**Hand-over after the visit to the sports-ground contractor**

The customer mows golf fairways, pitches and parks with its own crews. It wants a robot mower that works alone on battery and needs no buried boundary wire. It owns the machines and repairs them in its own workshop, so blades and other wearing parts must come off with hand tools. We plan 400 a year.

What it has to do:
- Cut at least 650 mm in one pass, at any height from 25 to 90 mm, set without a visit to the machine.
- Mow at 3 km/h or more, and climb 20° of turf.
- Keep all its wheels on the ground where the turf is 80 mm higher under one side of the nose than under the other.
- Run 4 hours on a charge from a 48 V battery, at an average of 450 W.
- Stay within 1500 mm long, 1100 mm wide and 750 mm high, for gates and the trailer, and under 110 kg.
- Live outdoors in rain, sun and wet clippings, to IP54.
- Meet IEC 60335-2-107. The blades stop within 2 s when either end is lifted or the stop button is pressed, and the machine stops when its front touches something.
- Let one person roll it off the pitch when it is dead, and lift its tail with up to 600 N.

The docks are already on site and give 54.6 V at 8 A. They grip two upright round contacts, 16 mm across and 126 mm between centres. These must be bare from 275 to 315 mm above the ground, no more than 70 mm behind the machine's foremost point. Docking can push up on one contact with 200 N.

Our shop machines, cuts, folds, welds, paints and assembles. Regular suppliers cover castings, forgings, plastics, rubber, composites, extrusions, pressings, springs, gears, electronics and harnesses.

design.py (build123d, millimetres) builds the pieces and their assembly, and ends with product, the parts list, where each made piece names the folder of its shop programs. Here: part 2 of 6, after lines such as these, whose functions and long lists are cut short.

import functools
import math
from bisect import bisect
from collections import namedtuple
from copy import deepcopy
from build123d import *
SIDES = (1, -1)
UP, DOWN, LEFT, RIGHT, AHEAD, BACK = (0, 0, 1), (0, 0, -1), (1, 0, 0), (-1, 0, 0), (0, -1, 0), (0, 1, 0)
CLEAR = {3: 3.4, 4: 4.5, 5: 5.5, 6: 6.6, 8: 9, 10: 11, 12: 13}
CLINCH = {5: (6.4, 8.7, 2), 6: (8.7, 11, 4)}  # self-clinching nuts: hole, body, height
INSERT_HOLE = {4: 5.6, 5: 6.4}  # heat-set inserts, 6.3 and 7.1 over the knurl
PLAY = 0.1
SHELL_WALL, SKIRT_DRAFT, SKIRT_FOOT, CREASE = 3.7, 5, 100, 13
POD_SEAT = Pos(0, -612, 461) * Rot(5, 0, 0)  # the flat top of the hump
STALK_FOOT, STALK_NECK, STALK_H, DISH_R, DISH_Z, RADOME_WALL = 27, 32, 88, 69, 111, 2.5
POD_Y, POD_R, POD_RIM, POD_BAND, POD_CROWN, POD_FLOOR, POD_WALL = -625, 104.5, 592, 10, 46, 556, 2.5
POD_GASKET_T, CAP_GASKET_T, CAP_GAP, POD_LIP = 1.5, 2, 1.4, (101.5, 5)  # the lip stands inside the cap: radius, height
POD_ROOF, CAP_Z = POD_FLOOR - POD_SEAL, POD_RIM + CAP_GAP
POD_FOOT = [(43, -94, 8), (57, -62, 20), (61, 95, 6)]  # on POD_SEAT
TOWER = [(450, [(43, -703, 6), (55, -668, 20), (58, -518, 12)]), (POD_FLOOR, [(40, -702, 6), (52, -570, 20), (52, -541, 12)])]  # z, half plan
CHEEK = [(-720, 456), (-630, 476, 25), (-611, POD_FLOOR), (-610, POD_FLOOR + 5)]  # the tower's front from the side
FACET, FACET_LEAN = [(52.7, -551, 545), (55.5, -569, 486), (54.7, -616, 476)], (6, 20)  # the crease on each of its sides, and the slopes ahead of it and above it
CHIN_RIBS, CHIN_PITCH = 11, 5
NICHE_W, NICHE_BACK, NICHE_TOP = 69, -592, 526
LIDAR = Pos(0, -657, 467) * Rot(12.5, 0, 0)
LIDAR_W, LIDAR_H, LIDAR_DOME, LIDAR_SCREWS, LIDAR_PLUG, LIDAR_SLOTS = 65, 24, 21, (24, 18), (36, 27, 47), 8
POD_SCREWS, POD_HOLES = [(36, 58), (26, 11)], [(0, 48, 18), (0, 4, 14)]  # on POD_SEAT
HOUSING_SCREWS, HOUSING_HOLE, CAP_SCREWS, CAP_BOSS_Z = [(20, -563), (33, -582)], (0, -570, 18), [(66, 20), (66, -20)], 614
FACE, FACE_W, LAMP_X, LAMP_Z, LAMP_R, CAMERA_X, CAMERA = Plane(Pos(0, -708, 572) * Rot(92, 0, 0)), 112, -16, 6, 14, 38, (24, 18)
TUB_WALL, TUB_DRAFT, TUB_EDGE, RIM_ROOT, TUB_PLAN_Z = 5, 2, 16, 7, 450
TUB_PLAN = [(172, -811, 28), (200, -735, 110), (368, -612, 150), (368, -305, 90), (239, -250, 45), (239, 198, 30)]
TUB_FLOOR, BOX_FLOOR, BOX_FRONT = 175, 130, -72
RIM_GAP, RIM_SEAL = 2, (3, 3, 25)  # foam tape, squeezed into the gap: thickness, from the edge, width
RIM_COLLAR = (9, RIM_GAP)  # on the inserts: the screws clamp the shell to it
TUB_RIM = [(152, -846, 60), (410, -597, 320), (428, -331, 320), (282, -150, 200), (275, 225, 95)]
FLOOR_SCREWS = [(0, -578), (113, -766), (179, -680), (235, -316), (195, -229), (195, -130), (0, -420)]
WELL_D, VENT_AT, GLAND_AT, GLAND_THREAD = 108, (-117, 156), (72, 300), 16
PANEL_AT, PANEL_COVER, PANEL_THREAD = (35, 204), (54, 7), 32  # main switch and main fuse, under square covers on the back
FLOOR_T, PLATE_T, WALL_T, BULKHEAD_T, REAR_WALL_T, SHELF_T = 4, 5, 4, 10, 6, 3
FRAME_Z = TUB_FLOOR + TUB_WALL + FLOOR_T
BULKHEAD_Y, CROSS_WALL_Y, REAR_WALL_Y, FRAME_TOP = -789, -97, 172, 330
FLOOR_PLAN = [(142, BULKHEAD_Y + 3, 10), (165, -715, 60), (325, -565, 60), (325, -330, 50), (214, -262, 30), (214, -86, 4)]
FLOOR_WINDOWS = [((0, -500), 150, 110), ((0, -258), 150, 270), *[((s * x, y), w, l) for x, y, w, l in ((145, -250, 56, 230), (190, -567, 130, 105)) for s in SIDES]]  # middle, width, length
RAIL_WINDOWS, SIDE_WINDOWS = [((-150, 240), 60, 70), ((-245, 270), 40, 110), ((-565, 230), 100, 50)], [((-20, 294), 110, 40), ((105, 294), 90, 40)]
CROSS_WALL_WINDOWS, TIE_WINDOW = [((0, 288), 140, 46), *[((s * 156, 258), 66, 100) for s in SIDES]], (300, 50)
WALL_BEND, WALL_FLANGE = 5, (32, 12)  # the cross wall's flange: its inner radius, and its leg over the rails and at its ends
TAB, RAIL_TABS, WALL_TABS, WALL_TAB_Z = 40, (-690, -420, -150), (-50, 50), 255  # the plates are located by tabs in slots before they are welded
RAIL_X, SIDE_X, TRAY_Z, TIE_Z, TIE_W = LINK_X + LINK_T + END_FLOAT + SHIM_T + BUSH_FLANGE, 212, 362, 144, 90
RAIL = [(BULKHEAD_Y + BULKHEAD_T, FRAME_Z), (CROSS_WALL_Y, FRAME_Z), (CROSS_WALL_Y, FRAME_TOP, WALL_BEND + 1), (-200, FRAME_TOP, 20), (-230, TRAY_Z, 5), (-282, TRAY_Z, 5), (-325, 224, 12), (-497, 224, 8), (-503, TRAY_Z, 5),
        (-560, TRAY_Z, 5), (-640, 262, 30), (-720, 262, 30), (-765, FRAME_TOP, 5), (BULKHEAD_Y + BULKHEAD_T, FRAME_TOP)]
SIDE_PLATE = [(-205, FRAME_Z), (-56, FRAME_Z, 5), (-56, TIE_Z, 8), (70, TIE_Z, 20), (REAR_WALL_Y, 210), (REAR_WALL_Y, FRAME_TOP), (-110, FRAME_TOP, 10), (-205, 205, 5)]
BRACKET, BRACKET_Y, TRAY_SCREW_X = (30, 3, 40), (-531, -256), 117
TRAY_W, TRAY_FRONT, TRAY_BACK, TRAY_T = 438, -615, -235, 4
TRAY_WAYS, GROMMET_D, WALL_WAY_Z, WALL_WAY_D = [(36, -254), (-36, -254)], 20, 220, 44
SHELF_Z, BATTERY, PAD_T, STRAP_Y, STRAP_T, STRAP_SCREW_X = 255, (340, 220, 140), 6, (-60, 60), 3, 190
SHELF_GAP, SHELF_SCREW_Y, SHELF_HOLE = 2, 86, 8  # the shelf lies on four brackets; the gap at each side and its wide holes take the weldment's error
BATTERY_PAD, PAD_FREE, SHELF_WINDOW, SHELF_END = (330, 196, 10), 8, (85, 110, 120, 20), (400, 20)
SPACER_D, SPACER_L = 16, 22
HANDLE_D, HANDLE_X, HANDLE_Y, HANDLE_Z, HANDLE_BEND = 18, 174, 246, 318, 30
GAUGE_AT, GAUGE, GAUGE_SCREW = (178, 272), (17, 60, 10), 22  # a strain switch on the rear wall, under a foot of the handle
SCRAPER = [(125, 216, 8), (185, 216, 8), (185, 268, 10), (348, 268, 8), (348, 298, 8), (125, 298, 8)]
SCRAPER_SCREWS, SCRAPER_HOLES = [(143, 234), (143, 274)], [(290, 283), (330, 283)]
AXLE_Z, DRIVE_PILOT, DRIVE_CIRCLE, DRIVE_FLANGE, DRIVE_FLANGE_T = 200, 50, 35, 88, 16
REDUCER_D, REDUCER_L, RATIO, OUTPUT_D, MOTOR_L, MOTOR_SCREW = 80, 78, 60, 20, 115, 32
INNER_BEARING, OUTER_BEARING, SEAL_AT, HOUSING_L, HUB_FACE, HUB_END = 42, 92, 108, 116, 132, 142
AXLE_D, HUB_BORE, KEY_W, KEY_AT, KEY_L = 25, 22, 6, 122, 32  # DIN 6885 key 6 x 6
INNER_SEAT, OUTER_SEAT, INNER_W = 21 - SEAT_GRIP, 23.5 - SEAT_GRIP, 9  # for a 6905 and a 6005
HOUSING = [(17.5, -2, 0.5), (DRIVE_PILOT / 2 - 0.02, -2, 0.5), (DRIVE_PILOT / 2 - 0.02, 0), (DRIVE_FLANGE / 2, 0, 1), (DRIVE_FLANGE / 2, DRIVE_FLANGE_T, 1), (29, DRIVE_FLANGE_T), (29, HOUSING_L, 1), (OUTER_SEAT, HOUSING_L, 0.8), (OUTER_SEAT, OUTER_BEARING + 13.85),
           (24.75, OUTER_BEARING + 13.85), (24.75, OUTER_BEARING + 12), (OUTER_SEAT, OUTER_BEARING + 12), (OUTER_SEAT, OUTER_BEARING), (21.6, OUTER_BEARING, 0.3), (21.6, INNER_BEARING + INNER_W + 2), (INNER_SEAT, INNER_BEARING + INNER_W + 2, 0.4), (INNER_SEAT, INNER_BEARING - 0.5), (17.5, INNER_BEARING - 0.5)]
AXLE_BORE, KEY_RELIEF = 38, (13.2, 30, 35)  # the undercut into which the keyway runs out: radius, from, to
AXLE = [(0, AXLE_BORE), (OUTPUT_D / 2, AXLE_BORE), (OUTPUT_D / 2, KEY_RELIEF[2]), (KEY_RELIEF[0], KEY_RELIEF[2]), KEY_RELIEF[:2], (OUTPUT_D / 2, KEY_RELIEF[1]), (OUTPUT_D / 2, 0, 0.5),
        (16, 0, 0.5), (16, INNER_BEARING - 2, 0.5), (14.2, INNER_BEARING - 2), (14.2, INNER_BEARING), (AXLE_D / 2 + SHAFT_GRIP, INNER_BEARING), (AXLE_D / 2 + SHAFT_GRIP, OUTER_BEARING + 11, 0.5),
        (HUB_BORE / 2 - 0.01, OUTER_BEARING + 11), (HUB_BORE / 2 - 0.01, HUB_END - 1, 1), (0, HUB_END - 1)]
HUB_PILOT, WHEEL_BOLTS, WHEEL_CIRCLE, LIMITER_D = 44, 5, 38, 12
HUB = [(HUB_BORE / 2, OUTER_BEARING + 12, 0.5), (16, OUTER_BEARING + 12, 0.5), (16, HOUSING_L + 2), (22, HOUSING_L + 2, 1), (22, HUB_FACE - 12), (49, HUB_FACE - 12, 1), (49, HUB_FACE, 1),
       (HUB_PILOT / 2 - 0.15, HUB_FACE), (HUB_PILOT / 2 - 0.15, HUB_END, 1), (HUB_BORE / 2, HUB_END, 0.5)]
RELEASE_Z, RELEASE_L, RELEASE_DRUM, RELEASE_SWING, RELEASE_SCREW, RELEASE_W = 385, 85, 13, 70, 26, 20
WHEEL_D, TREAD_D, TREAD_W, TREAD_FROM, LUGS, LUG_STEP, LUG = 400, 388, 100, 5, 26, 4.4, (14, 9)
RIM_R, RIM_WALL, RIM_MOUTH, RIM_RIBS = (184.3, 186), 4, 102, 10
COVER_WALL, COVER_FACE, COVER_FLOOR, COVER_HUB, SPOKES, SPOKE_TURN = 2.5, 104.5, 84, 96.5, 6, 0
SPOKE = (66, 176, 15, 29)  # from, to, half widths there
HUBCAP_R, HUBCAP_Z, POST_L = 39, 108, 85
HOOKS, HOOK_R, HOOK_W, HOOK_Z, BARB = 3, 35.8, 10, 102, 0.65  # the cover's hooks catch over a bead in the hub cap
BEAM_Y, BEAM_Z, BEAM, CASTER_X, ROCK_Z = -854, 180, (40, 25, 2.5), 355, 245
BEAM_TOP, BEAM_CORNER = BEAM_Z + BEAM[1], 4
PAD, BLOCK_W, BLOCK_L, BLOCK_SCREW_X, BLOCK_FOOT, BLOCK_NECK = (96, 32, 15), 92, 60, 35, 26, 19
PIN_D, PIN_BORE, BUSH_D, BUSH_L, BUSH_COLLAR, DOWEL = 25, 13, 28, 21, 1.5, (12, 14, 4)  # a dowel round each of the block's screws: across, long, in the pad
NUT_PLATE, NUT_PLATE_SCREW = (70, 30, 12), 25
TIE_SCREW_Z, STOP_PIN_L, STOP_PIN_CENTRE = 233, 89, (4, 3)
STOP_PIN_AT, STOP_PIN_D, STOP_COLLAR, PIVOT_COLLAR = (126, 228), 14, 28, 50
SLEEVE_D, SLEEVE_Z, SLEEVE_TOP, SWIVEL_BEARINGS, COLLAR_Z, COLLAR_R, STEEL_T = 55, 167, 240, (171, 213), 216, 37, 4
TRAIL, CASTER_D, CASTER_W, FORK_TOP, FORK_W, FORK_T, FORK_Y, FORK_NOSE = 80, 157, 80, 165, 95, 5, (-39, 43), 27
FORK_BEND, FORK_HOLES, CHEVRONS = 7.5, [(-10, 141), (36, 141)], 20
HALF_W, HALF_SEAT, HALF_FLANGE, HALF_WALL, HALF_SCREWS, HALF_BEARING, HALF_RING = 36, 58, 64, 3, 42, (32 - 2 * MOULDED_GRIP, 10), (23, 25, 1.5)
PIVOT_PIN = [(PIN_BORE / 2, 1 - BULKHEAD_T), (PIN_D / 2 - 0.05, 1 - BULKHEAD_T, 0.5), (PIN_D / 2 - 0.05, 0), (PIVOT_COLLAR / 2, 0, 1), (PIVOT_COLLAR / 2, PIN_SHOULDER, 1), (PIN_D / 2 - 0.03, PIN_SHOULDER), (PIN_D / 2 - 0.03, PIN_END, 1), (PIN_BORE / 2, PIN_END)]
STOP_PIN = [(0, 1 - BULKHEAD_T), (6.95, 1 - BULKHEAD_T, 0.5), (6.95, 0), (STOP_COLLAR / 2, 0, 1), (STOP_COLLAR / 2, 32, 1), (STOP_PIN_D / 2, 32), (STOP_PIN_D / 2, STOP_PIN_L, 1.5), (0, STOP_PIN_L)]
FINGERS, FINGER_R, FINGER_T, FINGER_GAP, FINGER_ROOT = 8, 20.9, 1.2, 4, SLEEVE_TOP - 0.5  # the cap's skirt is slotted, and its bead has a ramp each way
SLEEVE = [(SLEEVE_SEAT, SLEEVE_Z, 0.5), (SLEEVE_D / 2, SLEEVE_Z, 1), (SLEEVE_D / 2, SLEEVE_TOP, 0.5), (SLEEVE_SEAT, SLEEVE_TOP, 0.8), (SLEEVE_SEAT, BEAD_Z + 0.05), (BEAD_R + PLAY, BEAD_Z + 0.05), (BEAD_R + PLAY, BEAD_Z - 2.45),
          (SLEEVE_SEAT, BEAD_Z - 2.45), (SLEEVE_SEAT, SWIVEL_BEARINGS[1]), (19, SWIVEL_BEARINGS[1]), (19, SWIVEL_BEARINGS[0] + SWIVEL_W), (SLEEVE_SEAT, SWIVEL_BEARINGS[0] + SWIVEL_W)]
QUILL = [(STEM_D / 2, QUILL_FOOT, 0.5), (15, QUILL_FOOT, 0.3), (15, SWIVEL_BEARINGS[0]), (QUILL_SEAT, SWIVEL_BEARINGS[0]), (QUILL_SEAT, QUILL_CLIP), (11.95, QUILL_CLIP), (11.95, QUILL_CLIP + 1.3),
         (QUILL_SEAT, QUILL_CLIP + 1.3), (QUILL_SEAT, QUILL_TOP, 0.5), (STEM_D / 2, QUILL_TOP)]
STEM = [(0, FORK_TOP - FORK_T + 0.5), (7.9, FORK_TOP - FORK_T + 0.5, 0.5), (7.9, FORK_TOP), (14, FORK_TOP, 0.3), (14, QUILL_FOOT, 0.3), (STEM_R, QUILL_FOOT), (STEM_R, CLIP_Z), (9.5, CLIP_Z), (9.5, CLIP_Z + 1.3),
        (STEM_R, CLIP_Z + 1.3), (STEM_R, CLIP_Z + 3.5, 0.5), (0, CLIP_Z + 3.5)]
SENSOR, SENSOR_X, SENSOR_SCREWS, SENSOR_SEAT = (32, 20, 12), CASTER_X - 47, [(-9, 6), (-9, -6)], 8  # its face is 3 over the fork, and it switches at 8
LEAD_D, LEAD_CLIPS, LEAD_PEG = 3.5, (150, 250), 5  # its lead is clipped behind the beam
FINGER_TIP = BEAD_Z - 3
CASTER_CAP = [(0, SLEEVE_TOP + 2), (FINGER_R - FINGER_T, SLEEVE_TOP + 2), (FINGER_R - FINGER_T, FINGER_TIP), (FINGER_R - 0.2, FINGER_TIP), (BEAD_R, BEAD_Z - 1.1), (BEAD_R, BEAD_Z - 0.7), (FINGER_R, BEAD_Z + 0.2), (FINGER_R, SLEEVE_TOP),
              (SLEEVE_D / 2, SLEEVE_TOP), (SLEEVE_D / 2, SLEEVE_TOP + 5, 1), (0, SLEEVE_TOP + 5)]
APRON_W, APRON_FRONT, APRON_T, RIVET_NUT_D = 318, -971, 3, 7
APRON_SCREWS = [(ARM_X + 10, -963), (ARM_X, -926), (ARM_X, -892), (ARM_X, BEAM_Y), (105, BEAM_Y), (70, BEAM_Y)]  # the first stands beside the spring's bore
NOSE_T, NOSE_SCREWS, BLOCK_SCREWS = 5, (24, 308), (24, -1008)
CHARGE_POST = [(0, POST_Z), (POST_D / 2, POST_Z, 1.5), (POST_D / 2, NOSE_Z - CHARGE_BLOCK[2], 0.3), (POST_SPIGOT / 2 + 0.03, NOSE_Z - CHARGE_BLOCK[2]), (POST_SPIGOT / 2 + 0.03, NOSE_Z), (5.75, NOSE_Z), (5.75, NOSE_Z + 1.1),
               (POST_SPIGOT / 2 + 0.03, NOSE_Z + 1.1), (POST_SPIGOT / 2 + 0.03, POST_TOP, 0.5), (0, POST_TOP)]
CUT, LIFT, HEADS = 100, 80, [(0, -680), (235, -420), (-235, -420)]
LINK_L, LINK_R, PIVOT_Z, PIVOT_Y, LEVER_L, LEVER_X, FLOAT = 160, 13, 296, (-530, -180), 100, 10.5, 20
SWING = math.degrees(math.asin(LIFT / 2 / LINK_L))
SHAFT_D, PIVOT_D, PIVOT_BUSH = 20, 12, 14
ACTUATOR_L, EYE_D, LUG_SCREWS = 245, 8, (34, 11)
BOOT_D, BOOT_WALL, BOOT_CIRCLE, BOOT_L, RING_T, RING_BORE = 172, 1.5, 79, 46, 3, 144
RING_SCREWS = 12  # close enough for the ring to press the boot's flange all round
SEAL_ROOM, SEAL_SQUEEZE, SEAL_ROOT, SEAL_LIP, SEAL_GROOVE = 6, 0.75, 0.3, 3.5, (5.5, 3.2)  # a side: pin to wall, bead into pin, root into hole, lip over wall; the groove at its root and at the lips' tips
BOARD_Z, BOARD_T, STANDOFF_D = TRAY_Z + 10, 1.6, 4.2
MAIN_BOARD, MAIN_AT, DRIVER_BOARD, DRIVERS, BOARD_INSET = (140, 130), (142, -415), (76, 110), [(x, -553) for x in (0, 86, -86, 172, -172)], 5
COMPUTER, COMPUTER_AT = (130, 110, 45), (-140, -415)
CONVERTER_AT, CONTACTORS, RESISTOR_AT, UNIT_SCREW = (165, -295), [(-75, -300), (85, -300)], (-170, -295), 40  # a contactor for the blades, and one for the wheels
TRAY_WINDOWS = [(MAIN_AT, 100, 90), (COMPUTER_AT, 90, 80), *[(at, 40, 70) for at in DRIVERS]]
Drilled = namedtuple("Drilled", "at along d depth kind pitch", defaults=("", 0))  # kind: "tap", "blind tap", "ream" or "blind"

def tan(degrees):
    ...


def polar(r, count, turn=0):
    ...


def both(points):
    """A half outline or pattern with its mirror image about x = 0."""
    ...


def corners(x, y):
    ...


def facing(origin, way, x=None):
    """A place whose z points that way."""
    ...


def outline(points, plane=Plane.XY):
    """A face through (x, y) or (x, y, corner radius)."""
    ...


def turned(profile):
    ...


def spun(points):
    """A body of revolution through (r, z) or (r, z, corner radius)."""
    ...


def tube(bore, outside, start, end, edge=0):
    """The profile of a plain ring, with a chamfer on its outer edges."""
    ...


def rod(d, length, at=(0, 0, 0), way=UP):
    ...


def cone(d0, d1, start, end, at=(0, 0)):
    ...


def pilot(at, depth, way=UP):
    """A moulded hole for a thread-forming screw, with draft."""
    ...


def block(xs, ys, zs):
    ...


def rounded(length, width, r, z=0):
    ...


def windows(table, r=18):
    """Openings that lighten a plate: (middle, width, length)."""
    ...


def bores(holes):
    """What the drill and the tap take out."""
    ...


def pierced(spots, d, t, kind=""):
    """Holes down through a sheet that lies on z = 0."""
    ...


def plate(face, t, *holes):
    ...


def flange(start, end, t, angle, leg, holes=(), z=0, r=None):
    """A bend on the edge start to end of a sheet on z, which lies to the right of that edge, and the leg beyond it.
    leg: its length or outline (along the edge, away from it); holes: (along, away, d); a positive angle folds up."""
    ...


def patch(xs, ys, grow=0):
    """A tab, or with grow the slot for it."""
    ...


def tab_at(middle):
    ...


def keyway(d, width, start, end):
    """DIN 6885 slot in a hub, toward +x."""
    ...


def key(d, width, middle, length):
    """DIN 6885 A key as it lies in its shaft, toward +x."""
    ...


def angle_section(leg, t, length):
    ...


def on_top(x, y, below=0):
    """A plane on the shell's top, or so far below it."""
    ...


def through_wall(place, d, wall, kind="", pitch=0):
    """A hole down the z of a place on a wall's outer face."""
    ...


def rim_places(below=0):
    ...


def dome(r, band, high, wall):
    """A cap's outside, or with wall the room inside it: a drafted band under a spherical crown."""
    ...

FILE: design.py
def make_pod_cap():
    foot = CAP_BOSS_Z - CAP_Z
    with BuildPart() as bosses:
        add([cone(7.5, 8.3, foot, POD_BAND + POD_CROWN, at) for at in both(CAP_SCREWS)])
        add(dome(POD_R, POD_BAND, POD_CROWN, 1), mode=Mode.INTERSECT)
    with BuildPart() as cap:
        add(dome(POD_R, POD_BAND, POD_CROWN, 0))
        add(dome(POD_R, POD_BAND, POD_CROWN, RADOME_WALL), mode=Mode.SUBTRACT)
        add(bosses.part)
        add([pilot((*at, foot), 13) for at in both(CAP_SCREWS)], mode=Mode.SUBTRACT)
    return cap.part


def lofted(*sections):
    """A ruled body through (z, half plan) sections."""
    return Solid.make_loft([outline(both(plan), Plane.XY.offset(z)).outer_wire() for z, plan in sections], ruled=True)


def side_facet(wall):
    """What two slopes take off the tower's left side, ahead of its crease."""
    a, b, c = [Vector(p) for p in FACET]
    slopes = []
    for start, end, lean in ((a, b, FACET_LEAN[0]), (b, c, FACET_LEAN[1])):
        along = (end - start).normalized()
        normal = (Vector(LEFT) - along * along.X).normalized().rotate(Axis(b, along), lean)
        slopes.append(facing(b - normal * wall, normal) * block((-300, 300), (-300, 300), (0, 100)))
    return slopes[0] & slopes[1]


def pedestal_form(wall):
    """The tower with the lidar's niche between two cheeks, or with wall the room inside it."""
    tower = lofted(*[(z, [(x - wall, y + wall * way, r - wall) for (x, y, r), way in zip(plan, (1, 0, -1))]) for z, plan in TOWER]) & block((-70, 70), (-720, -500), (440, POD_ROOF - wall))
    side = [(y + wall * u, z - wall * v, *[r + wall for r in rest]) for (y, z, *rest), (u, v) in zip(CHEEK, ((0, 1), (0.85, 0.85), (1.03, 0), (1.03, 0)))]
    front = Solid.extrude(outline([*side, (side[0][0], side[-1][1])], Plane.YZ.offset(-70)), (140, 0, 0))
    niche = lofted(*[(z, [(NICHE_W / 2 + wall + lean, -730), (NICHE_W / 2 + wall + lean, NICHE_BACK + wall, 3 + wall)]) for z, lean in ((440, -0.3), (570, 2))])
    return tower - front - side_facet(wall) - side_facet(wall).mirror(Plane.YZ) - (niche & LIDAR * block((-60, 60), (-120, 120), (-wall, 150)))


def make_pedestal():
    """Drawn on its foot, which lies on the hump."""
    local, tall, short = POD_SEAT.inverse(), POD_SCREWS[0], POD_SCREWS[1]
    outside = local * pedestal_form(0)
    with BuildPart() as bosses:
        add([cone(9, 12, 0, 100, at) for at in both([tall])] + [cone(7.6, 8.2, 0, 20, at) for at in both([short])])
        add(local * pedestal_form(1), mode=Mode.INTERSECT)
    holes = [(LIDAR * Pos(x, y), CLEAR[3] + 0.4) for x, y in corners(*LIDAR_SCREWS)] + [(LIDAR * Pos(0, LIDAR_PLUG[2]), POD_HOLES[1][2])]
    holes += [(Pos(x, y, POD_ROOF), CLEAR[4] + 0.3) for x, y in both(HOUSING_SCREWS)] + [(Pos(*HOUSING_HOLE[:2], POD_ROOF), HOUSING_HOLE[2])]
    with BuildPart() as pedestal:
        add(outside)
        extrude(outline(both(POD_FOOT)), amount=POD_WALL)
        add(local * pedestal_form(POD_WALL), mode=Mode.SUBTRACT)
        split(bisect_by=Plane.XY)
        add(bosses.part)
        add([pilot((*at, 0), 14) for at in both(POD_SCREWS)] + [cone(5, 7.6, 14, 100, at) for at in both([tall])], mode=Mode.SUBTRACT)
        add([rod(d, 8, (local * at).position + (0, 0, 3), DOWN) for at, d in holes], mode=Mode.SUBTRACT)
    return pedestal.part


def camera_bowl(wall):
    """The bowl under the pod's cap, with its flat face, its chin and the lintel over the lidar."""
    top, face, deep = POD_RIM + (wall > 0), FACE.origin.Y + wall, POD_FLOOR + 6
    bowl = Pos(0, POD_Y) * spun([(0, POD_FLOOR + wall), (78 - wall / 2, POD_FLOOR + wall, 8), (POD_R - 5 - wall, POD_RIM - 14 + wall / 2, 8), (POD_R - 2 - wall, top), (0, top)])
    jaw = lofted(*[(z, [(w - wall, face - 3), (w + 10 - wall, -660)]) for w, z in ((FACE_W / 2 - 3, POD_FLOOR + 1 + wall), (FACE_W / 2, POD_RIM - 8.5 + wall))])
    chin = lofted(*[(z, [(w - wall, front + wall * 1.3, 4), (w - wall, back - wall, 4)]) for w, front, back, z in ((30, -690, -652, POD_FLOOR - 7 + wall), (39, -702, -650, deep))])
    lintel = lofted(*[(z, [(w - wall, front + wall, 4), (w - wall, NICHE_BACK - gap - wall, 4)]) for w, front, gap, z in ((NICHE_W / 2 + 0.7, -616, 1, NICHE_TOP + wall), (NICHE_W / 2 + 1.3, -616.7, 0.3, deep))])
    return bowl + jaw + chin + lintel - FACE * block((-POD_R, POD_R), (-60, POD_RIM - 8 + wall - FACE.origin.Z), (-wall, 60))


def lamp_window(grow=0):
    return FACE * (Pos(LAMP_X, LAMP_Z) * (Face(Wire.make_circle(LAMP_R + grow)) & outline([(-20, grow), (-20, -20), (20, -20), (20, grow)])))


def pod_windows(reach):
    """The openings for lamp and camera, from the face's inside forward."""
    return [Solid.extrude(Pos(0, POD_WALL / math.cos(math.radians(2)), 0) * window, (0, -reach, 0)) for window in (lamp_window(0.25), FACE * (Pos(CAMERA_X, 0) * rounded(CAMERA[0] + 0.5, CAMERA[1] + 0.5, 3)))]


def make_camera_housing():
    towers = [(x, POD_Y + y) for x, y in both(CAP_SCREWS)]
    lip, high = POD_LIP
    side = Solid.extrude(outline([(-699, POD_FLOOR + 1.5), (-691, POD_FLOOR - 8.3), (-657, POD_FLOOR - 8.3), (-657, POD_FLOOR + 1.5)], Plane.YZ.offset(-2)), (4, 0, 0))
    rib = side & Solid.extrude(outline(both([(0.75, POD_FLOOR - 9), (1, POD_FLOOR + 2)]), Plane.XZ.offset(650)), (0, -60, 0))
    with BuildPart() as housing:
        add(camera_bowl(0))
        add([Pos((k - CHIN_RIBS // 2) * CHIN_PITCH) * rib for k in range(CHIN_RIBS)])
        add(camera_bowl(POD_WALL), mode=Mode.SUBTRACT)
        add(Pos(0, POD_Y) * turned([(lip - 1.2, POD_RIM - 2), (POD_R - PLAY, POD_RIM - 2), (POD_R, POD_RIM), (lip, POD_RIM), (lip - 0.2, POD_RIM + high), (lip - 1.3, POD_RIM + high), (lip - 1.5, POD_RIM)]))  # the gasket's seat, and the lip
        add([cone(15.4, 13.4, POD_FLOOR + 1.5, CAP_BOSS_Z, at) for at in towers] + [cone(8.2, 7.7, POD_FLOOR + 1, POD_FLOOR + 14.5, at) for at in both(HOUSING_SCREWS)])
        add([cone(10.8, 8.8, POD_FLOOR, CAP_BOSS_Z - 3, at) for at in towers] + [rod(CLEAR[4], 3, (*at, CAP_BOSS_Z), DOWN) for at in towers], mode=Mode.SUBTRACT)
        add([pilot((*at, POD_FLOOR), 12) for at in both(HOUSING_SCREWS)] + [rod(HOUSING_HOLE[2], POD_WALL, (*HOUSING_HOLE[:2], POD_FLOOR)), *pod_windows(2 * POD_WALL)], mode=Mode.SUBTRACT)
    return housing.part


# ---- Tub

def tub_face(side, z):
    """The outer face of the tub's front (-1) or rear (1) wall at that height."""
    return TUB_PLAN[0 if side < 0 else -1][1] - side * (TUB_PLAN_Z - z) * tan(TUB_DRAFT)


@functools.cache
def tub_body(wall):
    """The tub's outside as one solid up through its rim, or with wall the room inside it."""
    top = 500
    plan = Face(outline(both(TUB_PLAN)).outer_wire().offset_2d((top - TUB_PLAN_Z) * tan(TUB_DRAFT) - wall))
    step = [(-900, 0), (BOX_FRONT + wall + 6, 0), (BOX_FRONT + wall + 6, BOX_FLOOR - 20), (BOX_FRONT + wall, TUB_FLOOR + wall, 2 + TUB_WALL + wall), (-900, TUB_FLOOR + wall)]
    with BuildPart() as body:
        extrude(Pos(0, 0, top) * (plan if plan.normal_at().Z < 0 else -plan), amount=(top - BOX_FLOOR - wall), taper=TUB_DRAFT)
        split(bisect_by=Plane.XY.offset(BOX_FLOOR + wall))
        extrude(outline(step, Plane.YZ), amount=400, both=True, mode=Mode.SUBTRACT)
        low = [e for e in body.edges() if e.bounding_box().max.Z < TUB_FLOOR + wall + 0.1]
        fillet([e for e in low if body.part.is_inside(e @ 0.5) and len({tuple(round(v, 1) for v in f.normal_at(e @ 0.5)) for f in faces_at(e, body.part)}) > 1], TUB_EDGE - wall)
    return body.part


def faces_at(edge, part):
    return [face for face in part.faces() if any(edge.is_same(e) for e in face.edges())]


def above_rim(wall):
    """All that lies over the rim's top, or over its underside."""
    line = [on_top(500, y, SHELL_WALL + RIM_GAP + wall).origin for y in range(-940, 341, 32)]
    lid = Wire.make_polygon([line[-1], (500, line[-1].Y, 520), (500, line[0].Y, 520), line[0]], close=False)
    return Solid.extrude(Pos(100) * Face(Wire([Edge.make_spline(line), *lid.edges()])), (-1200, 0, 0))


GLANDS = [facing((s * GLAND_AT[0], tub_face(-1, GLAND_AT[1]), GLAND_AT[1]), (0, -1, -tan(TUB_DRAFT))) for s in SIDES]
PANELS = [facing((s * PANEL_AT[0], tub_face(1, PANEL_AT[1]), PANEL_AT[1]), (0, 1, -tan(TUB_DRAFT)), RIGHT) for s in SIDES]
VENTS = [facing((*VENT_AT, BOX_FLOOR), DOWN)]


def on_wall(side, spots):
    """Places on the outer face of the tub's front (-1) or rear (1) wall, for pins that pass its middle at these (x, z)."""
    drop = TUB_WALL / 2 * math.sin(math.radians(TUB_DRAFT))
    return [facing((x, tub_face(side, z - drop), z - drop), (0, side, -tan(TUB_DRAFT))) for x, z in spots]


SEALS = {"Pivot seal": (PIVOT_COLLAR, on_wall(-1, [(0, ROCK_Z)])), "Stop seal": (STOP_COLLAR, on_wall(-1, both([STOP_PIN_AT]))), "Nose seal": (SPACER_D, on_wall(-1, both([NOSE_SCREWS]))),
         "Handle seal": (HANDLE_D, on_wall(1, both([(HANDLE_X, HANDLE_Z)]))), "Lower seal": (SPACER_D, on_wall(1, both(SCRAPER_SCREWS[:1]))), "Upper seal": (SPACER_D, on_wall(1, both(SCRAPER_SCREWS[1:]))),
         "Drive gasket": (DRIVE_FLANGE, [facing((s * (TUB_PLAN[-1][0] - (TUB_PLAN_Z - AXLE_Z) * tan(TUB_DRAFT)), 0, AXLE_Z), (s, 0, -tan(TUB_DRAFT))) for s in SIDES])}
RING_HOLES = polar(BOOT_CIRCLE, RING_SCREWS, 45)
BOOT_SCREWS = [(x + u, y + v) for x, y in HEADS for u, v in RING_HOLES]


def tub_holes():
    holes = [through_wall(at, pin + 2 * SEAL_ROOM, TUB_WALL) for pin, places in SEALS.values() for at in places]
    holes += [through_wall(at, PANEL_THREAD + 0.5, TUB_WALL) for at in PANELS]
    holes += [through_wall(at, d, TUB_WALL, "tap", 1.5) for d, places in ((GLAND_THREAD, GLANDS), (12, VENTS)) for at in places]
    holes += [Drilled((x, y, TUB_FLOOR), UP, d, TUB_WALL) for spots, d in ((both(FLOOR_SCREWS), CLEAR[6] + 1), (BOOT_SCREWS, CLEAR[4] + 0.5)) for x, y in spots]
    return holes + [through_wall(at, INSERT_HOLE[5], TUB_WALL) for at in rim_places(SHELL_WALL + RIM_GAP)]


def wall_seal(pin):
    """A diaphragm grommet in the tub's wall, whose outer face is z = 0: a beaded sleeve on the pin, a fold 1 thick, and a rim with two lips."""
    r, hole, middle = pin / 2, pin / 2 + SEAL_ROOM, -TUB_WALL / 2
    root, tip, (wide, narrow) = hole + SEAL_ROOT, hole + SEAL_LIP, [width / 2 for width in SEAL_GROOVE]
    sleeve = [(r + 0.2, 3, 2.6), (r + 0.2, -4), (r - SEAL_SQUEEZE, -5.5), (r - SEAL_SQUEEZE, -7), (r + 0.2, -8), (r + 1.3, -8), (r + 1.4, 2, 1.4)]
    rim = [(hole - 1.6, 2, 1.4), (hole - 1.5, -8), (tip, middle - narrow - 2.2), (tip, middle - narrow, 0.3), (root, middle - wide), (root, middle + wide), (tip, middle + narrow, 0.3), (tip, middle + narrow + 2.2), (hole - 1.5, 3)]
    return spun(sleeve + rim)


def rim_seal():
    t, inset, width = RIM_SEAL
    edge = outline(both(TUB_RIM), Plane.XY.offset(380)).outer_wire()
    with BuildPart() as seal:
        extrude(Face(edge.offset_2d(-inset), [edge.offset_2d(-inset - width)]), amount=120, dir=UP)
        add(above_rim(0), mode=Mode.INTERSECT)
        add([above_rim(-t), *bores([through_wall(at, RIM_COLLAR[0], t + 1) for at in rim_places(SHELL_WALL - 1)])], mode=Mode.SUBTRACT)
    return seal.part


def tub_form(wall, margin):
    """The tub's body, blended into a slab that lies on the rim and stands out from it by margin."""
    with BuildPart() as form:
        add(tub_body(wall))
        add(above_rim(TUB_WALL - wall) & block((-TUB_RIM[2][0] - margin, TUB_RIM[2][0] + margin), (TUB_RIM[0][1] - margin, TUB_RIM[-1][1] + margin), (300, 505)))
        fillet(form.edges(Select.NEW), RIM_ROOT + wall)
    return form.part


def make_tub():
    with BuildPart() as tub:
        extrude(outline(both(TUB_RIM), Plane.XY.offset(100)), amount=400)
        add(tub_form(0, 10), mode=Mode.INTERSECT)
        add(tub_form(TUB_WALL, 20), mode=Mode.SUBTRACT)
        add([rod(WELL_D, TUB_WALL, (x, y, TUB_FLOOR)) for x, y in HEADS], mode=Mode.SUBTRACT)
        add(bores(tub_holes()), mode=Mode.SUBTRACT)
    return tub.part


# ---- Frame

def floor_holes():
    return pierced(both(FLOOR_SCREWS), CLINCH[6][0], FLOOR_T, "drill") + pierced(BOOT_SCREWS, 4, FLOOR_T, "tap")


def make_floor_plate():
    slots = [patch((s * RAIL_X, s * (RAIL_X + PLATE_T)), tab_at(y), PLAY) for s in SIDES for y in RAIL_TABS]
    slots += [patch(tab_at(x), (y, y + t), PLAY) for x in WALL_TABS for y, t in ((CROSS_WALL_Y, WALL_T), (BULKHEAD_Y, BULKHEAD_T))]
    with BuildPart() as floor:
        add(plate(outline(both(FLOOR_PLAN)), FLOOR_T, pierced(HEADS, WELL_D, FLOOR_T), floor_holes()))
        extrude(windows(FLOOR_WINDOWS, 25) + slots, amount=FLOOR_T, dir=UP, mode=Mode.SUBTRACT)
    return floor.part


def floor_tabs(middles):
    return [patch(tab_at(at), (FRAME_Z - FLOOR_T + 0.5, FRAME_Z)) for at in middles]


def rail_holes():
    return pierced([(y, PIVOT_Z) for y in PIVOT_Y], PIVOT_BUSH, PLATE_T, "ream")


def make_rail():
    shape = outline(RAIL) + floor_tabs(RAIL_TABS) + patch((CROSS_WALL_Y, CROSS_WALL_Y + WALL_T), tab_at(PIVOT_Z))
    return plate(shape - windows(RAIL_WINDOWS), PLATE_T, rail_holes())


def bulkhead_holes():
    return pierced([(0, ROCK_Z)], PIN_D, BULKHEAD_T, "ream") + pierced(both([STOP_PIN_AT]), STOP_PIN_D, BULKHEAD_T, "ream") + pierced(both([NOSE_SCREWS]), 8, BULKHEAD_T, "tap") + pierced(both([(NUT_PLATE_SCREW, ROCK_Z)]), 6, BULKHEAD_T, "tap")


def make_bulkhead():
    shape = both([(FLOOR_PLAN[0][0], FRAME_Z), (151, 200, 10), (151, 262, 10), (RAIL_X + 14, FRAME_TOP + 6, 10)])
    return plate(outline(shape) + floor_tabs(WALL_TABS), BULKHEAD_T, bulkhead_holes(), pierced(both([GLAND_AT]), GLAND_THREAD + 2, BULKHEAD_T))


def nut_plate_holes():
    return pierced([(0, 0)], 12, NUT_PLATE[2], "tap") + pierced(both([(NUT_PLATE_SCREW, 0)]), CLEAR[6], NUT_PLATE[2])


def make_nut_plate():
    return plate(outline(corners(NUT_PLATE[0] / 2, NUT_PLATE[1] / 2)), NUT_PLATE[2], nut_plate_holes())


def make_cross_wall():
    """Its flange is welded on the rails' tops, and leads the drives' torque from the side plates into them."""
    top, (wide, narrow) = FRAME_TOP + PLAY - WALL_BEND, WALL_FLANGE
    leg = [(SIDE_X + x, *rest) for x, *rest in both([(SIDE_X, 0), (SIDE_X, narrow, 4), (RAIL_X + 20, wide, 20)])]
    tabs = floor_tabs(WALL_TABS) + [patch((s * SIDE_X, s * (SIDE_X + PLATE_T - 0.5)), tab_at(WALL_TAB_Z)) for s in SIDES]
    slots = [patch((s * RAIL_X, s * (RAIL_X + PLATE_T)), tab_at(PIVOT_Z), PLAY) for s in SIDES]
    with BuildPart() as wall:
        add(plate(outline(both([(SIDE_X, FRAME_Z), (SIDE_X, top)])) + tabs - slots - windows(CROSS_WALL_WINDOWS), WALL_T, pierced([(0, WALL_WAY_Z)], WALL_WAY_D, WALL_T)))
        add(flange((-SIDE_X, top), (SIDE_X, top), WALL_T, 90, leg, r=WALL_BEND))
    return wall.part


def make_box_tie():
    """Under the drives: with the battery shelf above them, it takes the wheels' leverage off the side plates."""
    return plate(outline(corners(SIDE_X, TIE_W / 2)) + patch((0.5 - SIDE_X - PLATE_T, SIDE_X + PLATE_T - 0.5), tab_at(0)) - windows([((0, 0), *TIE_WINDOW)]), WALL_T)


def side_plate_holes():
    return pierced([(y, AXLE_Z + z) for y, z in polar(DRIVE_CIRCLE, 4)], CLEAR[6], PLATE_T, "drill")


def make_side_plate():
    slots = [patch((CROSS_WALL_Y, CROSS_WALL_Y + WALL_T), tab_at(WALL_TAB_Z), PLAY), patch(tab_at(0), (TIE_Z, TIE_Z + WALL_T), PLAY)]
    return plate(outline(SIDE_PLATE) + patch((REAR_WALL_Y, HANDLE_FOOT), tab_at(WALL_TAB_Z)) - slots - windows(SIDE_WINDOWS), PLATE_T, side_plate_holes(), pierced([(0, AXLE_Z)], DRIVE_PILOT, PLATE_T))


GAUGE_SCREWS, RELEASE_SCREWS = [(GAUGE_AT[0], GAUGE_AT[1] + s * GAUGE_SCREW) for s in SIDES], both([(RELEASE_SCREW, RELEASE_Z)])


def rear_wall_holes():
    return pierced(both(SCRAPER_SCREWS), CLINCH[6][0], REAR_WALL_T, "drill") + pierced(GAUGE_SCREWS + RELEASE_SCREWS, 5, REAR_WALL_T, "tap")


def make_rear_wall():
    shape = both([(SIDE_X + PLATE_T, 205, 3), (SIDE_X + PLATE_T, FRAME_TOP + 10, 3), (RELEASE_SCREW + 10, FRAME_TOP + 10, 10), (RELEASE_SCREW + 10, RELEASE_Z + 12, 8)])
    waste = [Pos(0, 290) * rounded(200, 56, 25), Pos(0, PANEL_AT[1]) * rounded(2 * PANEL_AT[0] + 56, 56, 20), *[patch((s * SIDE_X, s * (SIDE_X + PLATE_T)), tab_at(WALL_TAB_Z), PLAY) for s in SIDES]]
    return plate(outline(shape) - waste, REAR_WALL_T, rear_wall_holes(), pierced(both([(HANDLE_X, HANDLE_Z)]), CLEAR[8], REAR_WALL_T))


BRACKET_HOLE = TRAY_SCREW_X - RAIL_X - PLATE_T


def bracket_holes():
    return [Drilled((BRACKET_HOLE, 0, 0), BACK, CLINCH[5][0], BRACKET[1], "drill")]


def make_tray_bracket():
    with BuildPart() as bracket:
        add(angle_section(*BRACKET))
        add(bores(bracket_holes()), mode=Mode.SUBTRACT)
    return bracket.part


def board_screws(size, at=(0, 0)):
    return [(at[0] + x, at[1] + y) for x, y in corners(size[0] / 2 - BOARD_INSET, size[1] / 2 - BOARD_INSET)]


BOARD_SCREWS = board_screws(MAIN_BOARD, MAIN_AT) + [spot for at in DRIVERS for spot in board_screws(DRIVER_BOARD, at)]
COMPUTER_SCREWS = corners(COMPUTER[0] / 2 - 15, COMPUTER[1] / 2 + 6)
UNIT_SCREWS = [(x, y + s * UNIT_SCREW) for x, y in (CONVERTER_AT, *CONTACTORS, RESISTOR_AT) for s in SIDES] + [(COMPUTER_AT[0] + x, COMPUTER_AT[1] + y) for x, y in COMPUTER_SCREWS]
ROD_EYE = (PIVOT_Y[1] + LEVER_L * math.sin(math.radians(SWING)), PIVOT_Z + LEVER_L * math.cos(math.radians(SWING)))
CASE_EYE = (ROD_EYE[0] - ACTUATOR_L, ROD_EYE[1])
LUG_SPOTS = [(s * LUG_SCREWS[0], CASE_EYE[0] + t * LUG_SCREWS[1]) for s in SIDES for t in SIDES]
TRAY_SCREWS = [(s * TRAY_SCREW_X, y) for s in SIDES for y in BRACKET_Y]


def tray_holes():
    return pierced(BOARD_SCREWS, STANDOFF_D, TRAY_T, "drill") + pierced(UNIT_SCREWS, 4, TRAY_T, "tap") + pierced(LUG_SPOTS, CLINCH[5][0], TRAY_T, "drill")


def make_tray():
    half = TRAY_W / 2
    with BuildPart() as tray:
        add(plate(outline(both([(half, TRAY_FRONT), (half, TRAY_BACK)])) - windows(TRAY_WINDOWS), TRAY_T, tray_holes(), pierced(TRAY_SCREWS, CLEAR[5] + 0.5, TRAY_T), pierced(TRAY_WAYS, GROMMET_D, TRAY_T)))
        add(flange((half, TRAY_BACK - 25), (half, TRAY_FRONT + 25), TRAY_T, 90, 18) + flange((-half, TRAY_FRONT + 25), (-half, TRAY_BACK - 25), TRAY_T, 90, 18))
        add([block((s * half, s * (half - 2)), (y, y + way * 25), (0, TRAY_T)) for s in SIDES for y, way in ((TRAY_BACK, -1), (TRAY_FRONT, 1))], mode=Mode.SUBTRACT)
    return tray.part


SHELF_SCREWS = [(s * (SIDE_X - BRACKET_HOLE), t * SHELF_SCREW_Y) for s in SIDES for t in SIDES]


def shelf_holes():
    return pierced([(s * STRAP_SCREW_X, y) for s in SIDES for y in STRAP_Y], CLINCH[5][0], SHELF_T, "drill")


def shelf_windows():
    return [Pos(s * SHELF_WINDOW[0], 0) * rounded(*SHELF_WINDOW[1:]) for s in SIDES]


def make_battery_shelf():
    """Its end flanges stand 1 from the battery, stop it fore and aft, and carry it from bracket to bracket."""
    half, long, t, end = SIDE_X - SHELF_GAP, BATTERY[1] / 2 + 1 - SHELF_T, SHELF_T, SHELF_END[0] / 2
    with BuildPart() as shelf:
        add(plate(outline(corners(half, long)), t, shelf_holes(), pierced(SHELF_SCREWS, SHELF_HOLE, t)))
        add(flange((-end, long), (end, long), t, 90, SHELF_END[1]) + flange((end, -long), (-end, -long), t, 90, SHELF_END[1]))
        extrude(shelf_windows(), amount=t, dir=UP, mode=Mode.SUBTRACT)
    return shelf.part


def make_battery_pad():
    return plate(rounded(*BATTERY_PAD) - shelf_windows(), PAD_FREE)  # squeezed by the straps


def make_battery_strap():
    t, half, high = STRAP_T, BATTERY[0] / 2 + 1.5, BATTERY[2] + PAD_T
    side = [(STRAP_SCREW_X + 10, 0), (STRAP_SCREW_X + 10, t), (half + t, t, t), (half + t, high + t, 2 * t)]
    under = [(half, 0, 2 * t), (half, high, t)]
    with BuildPart() as strap:
        extrude(outline(both(side) + both(under)[::-1], Plane.XZ), amount=15, both=True)
        add(bores(pierced(both([(STRAP_SCREW_X, 0)]), CLEAR[5] + 0.5, t)), mode=Mode.SUBTRACT)
    return strap.part


WALL_SPACER = tube(8.5, SPACER_D, 0, SPACER_L, 1)


def make_wall_spacer():
    return turned(WALL_SPACER)


HANDLE_FOOT = REAR_WALL_Y + REAR_WALL_T


def handle_holes():
    return [Drilled((s * HANDLE_X, HANDLE_FOOT, 0), BACK, 8, 18, "blind tap") for s in SIDES]


def make_handle():
    with BuildPart() as handle:
        with BuildLine():
            FilletPolyline(*both([(HANDLE_X, HANDLE_FOOT), (HANDLE_X, HANDLE_Y)]), radius=HANDLE_BEND)
        with BuildSketch(Plane((HANDLE_X, HANDLE_FOOT, 0), z_dir=BACK)):
            Circle(HANDLE_D / 2)
        sweep()
        add(bores(handle_holes()), mode=Mode.SUBTRACT)
    return handle.part


def make_scraper():
    return plate(outline(SCRAPER), 3, pierced(SCRAPER_SCREWS, CLEAR[6], 3), pierced(SCRAPER_HOLES, 5, 3))


# ---- Drives

def housing_holes():
    return pierced(polar(DRIVE_CIRCLE, 4), CLEAR[6], DRIVE_FLANGE_T)

def make_axle_housing():
    with BuildPart() as housing:
        add(turned(HOUSING))
        add(bores(housing_holes()), mode=Mode.SUBTRACT)
    return housing.part


AXLE_TAP, AXLE_KEYWAY = Drilled((0, 0, HUB_END - 1), DOWN, 10, 20, "blind tap"), KEY_RELIEF[1] + 3


def make_axle():
    with BuildPart() as axle:
        add(turned(AXLE))
        add([*bores([AXLE_TAP]), keyway(OUTPUT_D, KEY_W, 0, AXLE_KEYWAY), key(HUB_BORE, KEY_W, KEY_AT, KEY_L)], mode=Mode.SUBTRACT)
    return axle.part


BEARING_SPACER = tube(AXLE_D + 0.2, 28.6, INNER_BEARING + INNER_W, OUTER_BEARING, 0.3)


def make_bearing_spacer():
    return turned(BEARING_SPACER)


def hub_holes():
    return [Drilled((x, y, HUB_FACE), DOWN, 8, 12, "tap") for x, y in polar(WHEEL_CIRCLE, WHEEL_BOLTS)]


def make_wheel_hub():
    with BuildPart() as hub:
        add(turned(HUB))
        add([*bores(hub_holes()), keyway(HUB_BORE, KEY_W, OUTER_BEARING, HUB_END)], mode=Mode.SUBTRACT)
    return hub.part


def make_drive_gasket():
    return wall_seal(DRIVE_FLANGE)


# ---- Rear wheels

def rim_radius(z):
    return RIM_R[0] + (RIM_R[1] - RIM_R[0]) * (z - TREAD_FROM) / (RIM_MOUTH - TREAD_FROM)


def make_wheel_rim():
    w, web = RIM_WALL, TREAD_FROM + RIM_WALL
    section = [(HUB_PILOT / 2, 0), (54, 0), (64, TREAD_FROM), (RIM_R[0], TREAD_FROM, 3), (RIM_R[1], RIM_MOUTH), (RIM_R[1] - w, RIM_MOUTH), (RIM_R[0] - w, web, 1), (63, web), (53, w), (HUB_PILOT / 2 + PLAY, w)]
    side = Solid.extrude(outline([(56, w), (RIM_R[0] - 2, web - 1), (RIM_R[0] - 2, 62), (64, 26)], Plane.XZ.offset(-5)), (0, -10, 0))
    rib = side & Solid.extrude(outline(both([(1.45, 0), (0.85, 64)]), Plane.YZ), (200, 0, 0))
    with BuildPart() as rim:
        add(spun(section))
        with PolarLocations(0, RIM_RIBS, start_angle=180 / RIM_RIBS):
            add(rib)
        add(bores(pierced(polar(WHEEL_CIRCLE, WHEEL_BOLTS), LIMITER_D, w)), mode=Mode.SUBTRACT)
    return rim.part


def make_tyre():
    row, end = TREAD_W / 3, TREAD_FROM + TREAD_W
    lug = outline([(TREAD_D / 2 - 1, -LUG[0] / 2), (WHEEL_D / 2 - 0.05, -LUG[1] / 2), (WHEEL_D / 2 - 0.05, LUG[1] / 2), (TREAD_D / 2 - 1, LUG[0] / 2)])
    with BuildPart() as tyre:
        add(turned([(RIM_R[0], TREAD_FROM), (TREAD_D / 2, TREAD_FROM), (TREAD_D / 2, end), (rim_radius(end) + 0.1, end)]))
        add([Pos(0, 0, TREAD_FROM + k * row) * Rot(0, 0, 180 + 360 * n / LUGS + (k - 1) * LUG_STEP) * Solid.extrude(lug, (0, 0, row)) for n in range(LUGS) for k in range(3)])
    return tyre.part


def cover_form(wall):
    """The wheel cover's face with its six spokes, or with wall what lies behind it."""
    start, end, narrow, wide = SPOKE
    with BuildPart() as form:
        add(spun([(0, 60), (RIM_R[1] + 2, 60), (RIM_R[1] + 2, COVER_FACE - wall), (172 - wall * 0.3, COVER_FACE - wall, 3), (138 + wall * 0.3, COVER_FLOOR - wall, 3), (46 - wall * 0.7, COVER_FLOOR + 4 - wall, 3), (HUBCAP_R + 2 - wall * 0.8, COVER_HUB - wall, 3), (0, COVER_HUB - wall)]))
        plans = [outline([(start + wall - g, -narrow + wall - g, 6 + g), (end, -wide + wall - g), (end, wide - wall + g), (start + wall - g, narrow - wall + g, 6 + g)]) for g in (9, 0)]
        spoke = Solid.make_loft([(Pos(0, 0, z) * plan).outer_wire() for plan, z in zip(plans, (COVER_FLOOR - 6, COVER_FACE))], ruled=True)
        spoke &= Solid.extrude(outline([(40, 60), (end, 60), (end, COVER_FACE - 1 - wall), (40, COVER_HUB - 2 - wall)], Plane.XZ.offset(-60)), (0, -120, 0))
        with PolarLocations(0, SPOKES):
            add(spoke)
    return form.part


def at_hooks(profile):
    """The parts of a ring that lie at the cover's hooks."""
    slab = Solid.extrude(outline(both([(HOOK_W / 2 + 0.2, COVER_HUB - 4), (HOOK_W / 2 - 0.2, HUBCAP_Z)]), Plane.YZ), (2 * HUBCAP_R, 0, 0))
    return [Rot(0, 0, 360 * k / HOOKS) * (turned(profile) & slab) for k in range(HOOKS)]


def hook_windows():
    foot = COVER_HUB - COVER_WALL
    return at_hooks([(HOOK_R - 0.15, foot), (HOOK_R + 2.4, foot), (HOOK_R + 2.3, COVER_HUB), (HOOK_R + BARB, HOOK_Z), (HOOK_R, HOOK_Z)])


def make_wheel_cover():
    lip = RIM_R[1] - RIM_WALL - 2
    with BuildPart() as cover:
        add(cover_form(0) & rod(2 * RIM_R[1] - 0.4, 200))
        add(cover_form(COVER_WALL), mode=Mode.SUBTRACT)
        add(turned([(lip - 1.6, RIM_MOUTH - 6), (lip - 0.1, RIM_MOUTH - 6), (lip, RIM_MOUTH), (lip - 1.7, RIM_MOUTH)]))  # centres it in the rim
        add(at_hooks([(HOOK_R - 1.5, COVER_HUB), (HOOK_R + BARB, COVER_HUB), (HOOK_R + BARB, HOOK_Z), (HOOK_R + BARB - 0.05, HOOK_Z + 0.6), (HOOK_R - 0.4, HOOK_Z + 3), (HOOK_R - 1.3, HOOK_Z + 3)]))
        add([*hook_windows(), rod(CLEAR[10], 10, (0, 0, COVER_HUB), DOWN)], mode=Mode.SUBTRACT)
    return cover.part


def make_hub_cap():
    r, w = HUBCAP_R, COVER_WALL
    recess, bead = HOOK_R + BARB + PLAY, HOOK_R + 0.15
    return spun([(0, HUBCAP_Z - w), (recess - 0.1, HUBCAP_Z - w, 1), (recess, HOOK_Z + 0.05), (bead, HOOK_Z - 0.55), (bead + PLAY, COVER_HUB + 0.8), (recess, COVER_HUB), (r, COVER_HUB), (r - 0.3, HUBCAP_Z, 3.5), (0, HUBCAP_Z)])


# ---- Beam and casters

def beam_holes():
    holes = [Drilled((x, 0, 0), UP, RIVET_NUT_D, BEAM[2]) for x, y in both(APRON_SCREWS) if y == BEAM_Y] + [Drilled((s * 220, 0, 0), UP, 4, BEAM[2]) for s in SIDES]  # the last two drain it
    holes += [Drilled((s * (SENSOR_X + x), y, 0), UP, 3, BEAM[2], "tap") for s in SIDES for x, y in SENSOR_SCREWS]
    return holes + [Drilled((s * x, BEAM[0] / 2, BEAM[1] / 2), AHEAD, LEAD_PEG, BEAM[2]) for s in SIDES for x in LEAD_CLIPS]


BEAM_END = CASTER_X - 19.5


def make_beam():
    w, h, wall = BEAM
    with BuildPart() as beam:
        extrude(Plane.YZ * (Pos(0, h / 2) * (rounded(w, h, BEAM_CORNER) - rounded(w - 2 * wall, h - 2 * wall, BEAM_CORNER - wall))), amount=BEAM_END, both=True)
        add([rod(SLEEVE_D + 0.2, h, (s * CASTER_X, 0, 0)) for s in SIDES] + bores(beam_holes()), mode=Mode.SUBTRACT)
    return beam.part


def make_sleeve():
    return turned(SLEEVE)


COLLAR_BEND, COLLAR_DIP = 66, 20


def make_collar():
    tail = (COLLAR_Z - BEAM_TOP - STEEL_T * (1 - math.cos(math.radians(COLLAR_DIP)))) / math.sin(math.radians(COLLAR_DIP))
    with BuildPart() as collar:
        with BuildSketch():
            Circle(COLLAR_R)
            add(outline([(-7, COLLAR_R - 0.7), (-COLLAR_BEND, 24), (-COLLAR_BEND, -24), (-7, 0.7 - COLLAR_R)]))
            Circle(SLEEVE_D / 2 + 0.2, mode=Mode.SUBTRACT)
        extrude(amount=STEEL_T)
        add(flange((-COLLAR_BEND, -24), (-COLLAR_BEND, 24), STEEL_T, -COLLAR_DIP, [(0, 0), (48, 0), (40, tail, 14), (8, tail, 14)]))
    return collar.part


def pad_holes():
    return pierced(both([(BLOCK_SCREW_X, 0)]), 8, PAD[2], "tap") + [Drilled((x, y, PAD[2]), DOWN, DOWEL[0], DOWEL[2] + 0.5, "blind") for x, y in both([(BLOCK_SCREW_X, 0)])]


def make_beam_pad():
    return plate(rounded(*PAD[:2], 4), PAD[2], pad_holes())


BLOCK_Z = BEAM_TOP + PAD[2]
BLOCK = [(BLOCK_W / 2, BLOCK_Z), (BLOCK_W / 2, BLOCK_Z + BLOCK_FOOT, 2), (BLOCK_NECK, BLOCK_Z + BLOCK_FOOT, 8.5), (BLOCK_NECK, ROCK_Z + 24, 14)]


def block_holes():
    holes = [Drilled((s * BLOCK_SCREW_X, BLOCK_Z, BLOCK_L / 2), BACK, d, depth, kind) for s in SIDES for d, depth, kind in ((CLEAR[8], BLOCK_FOOT, ""), (DOWEL[0], DOWEL[1] - DOWEL[2] + 0.5, "blind"))]
    return holes + [Drilled((s * BLOCK_SCREW_X, TIE_SCREW_Z, BLOCK_L), DOWN, 5, 12, "blind tap") for s in SIDES]


def make_pivot_block():
    return plate(outline(both(BLOCK)), BLOCK_L, pierced([(0, ROCK_Z)], BUSH_D, BLOCK_L), block_holes())


def end_taps(profile, d, depth, ends=SIDES):
    """Tapped holes in the top (1) and bottom (-1) of a turned piece."""
    heights = [p[1] for p in profile]
    return [Drilled((0, 0, max(heights) if s > 0 else min(heights)), (0, 0, -s), d, depth, "blind tap") for s in ends]


def tapped(profile, holes):
    with BuildPart() as part:
        add(turned(profile))
        add(bores(holes), mode=Mode.SUBTRACT)
    return part.part


STOP_PIN_TAPS, STEM_TAPS, POST_TAPS = end_taps(STOP_PIN, 8, 20, [-1]), end_taps(STEM, 10, 20, [-1]), end_taps(CHARGE_POST, 6, 14, [1])


def make_pivot_pin():
    return turned(PIVOT_PIN)


STOP_PIN_END = [Drilled((0, 0, STOP_PIN_L), DOWN, *STOP_PIN_CENTRE, "blind")]


def make_stop_pin():
    return tapped(STOP_PIN, STOP_PIN_TAPS + STOP_PIN_END)


def make_quill():
    return turned(QUILL)


def make_stem():
    return tapped(STEM, STEM_TAPS)


def make_caster_cap():
    with BuildPart() as cap:
        add(turned(CASTER_CAP))
        with PolarLocations(0, FINGERS):
            add(block((0, SLEEVE_D / 2), (-FINGER_GAP / 2, FINGER_GAP / 2), (FINGER_TIP, FINGER_ROOT)), mode=Mode.SUBTRACT)
    return cap.part


def make_fork():
    half, top = FORK_W / 2 - FORK_T - FORK_BEND, FORK_TOP - FORK_T - FORK_BEND
    with BuildPart() as fork:
        add(Pos(0, 0, FORK_TOP - FORK_T) * plate(outline(both([(half, FORK_Y[0]), (half, FORK_Y[1])])), FORK_T, pierced([(0, 0)], 16, FORK_T)))
        for s in SIDES:
            start = FORK_Y[s > 0]
            shape = [(FORK_Y[0], 0), (FORK_Y[1], 0), (FORK_Y[1], 5.5), (TRAIL + 42, top - CASTER_D / 2 - 4, FORK_NOSE), (TRAIL + 2, top - CASTER_D / 2 + 42, FORK_NOSE), (FORK_Y[0], 5.5)]
            holes = [(TRAIL, top - CASTER_D / 2, 12.3), *[(y, top - z, 5) for y, z in FORK_HOLES]]
            leg, holes = [[(s * (start - p[0]), *p[1:]) for p in group] for group in (shape, holes)]
            add(flange((s * half, start), (s * half, FORK_Y[s < 0]), FORK_T, -90, leg, holes, FORK_TOP - FORK_T, FORK_BEND))
    return fork.part


def make_caster_half():
    w, seat, (inner, outer, high) = HALF_WALL, HALF_W - HALF_BEARING[1], HALF_RING
    section = [(13, seat - w), (19, seat - w), (19.2, HALF_W - w), (HALF_SEAT - w - 0.4, HALF_W - w), (HALF_SEAT - w + 0.2, 0), (HALF_SEAT - 0.4, 0), (HALF_SEAT, HALF_W - w), (HALF_FLANGE, HALF_W - w), (HALF_FLANGE, HALF_W), (HALF_BEARING[0] / 2, HALF_W), (HALF_BEARING[0] / 2, seat), (13, seat)]
    heads, threads = polar(HALF_SCREWS, 2, 45), polar(HALF_SCREWS, 2, 135)
    with BuildPart() as half:
        add(turned(section))
        add(turned([(inner, HALF_W), (outer, HALF_W), (outer - 0.2, HALF_W + high), (inner + 0.2, HALF_W + high)]))
        add([cone(13, 14, 0, HALF_W - w, at) for at in heads] + [cone(7.6, 8.4, 0, HALF_W - w, at) for at in threads])
        add([cone(8.6, 9.3, w, HALF_W, at) for at in heads] + [rod(CLEAR[4], w, (*at, 0)) for at in heads], mode=Mode.SUBTRACT)
        add([pilot((*at, 0), 14) for at in threads] + [cone(3.8, 4.4, 14, HALF_W, at) for at in threads], mode=Mode.SUBTRACT)
    return half.part
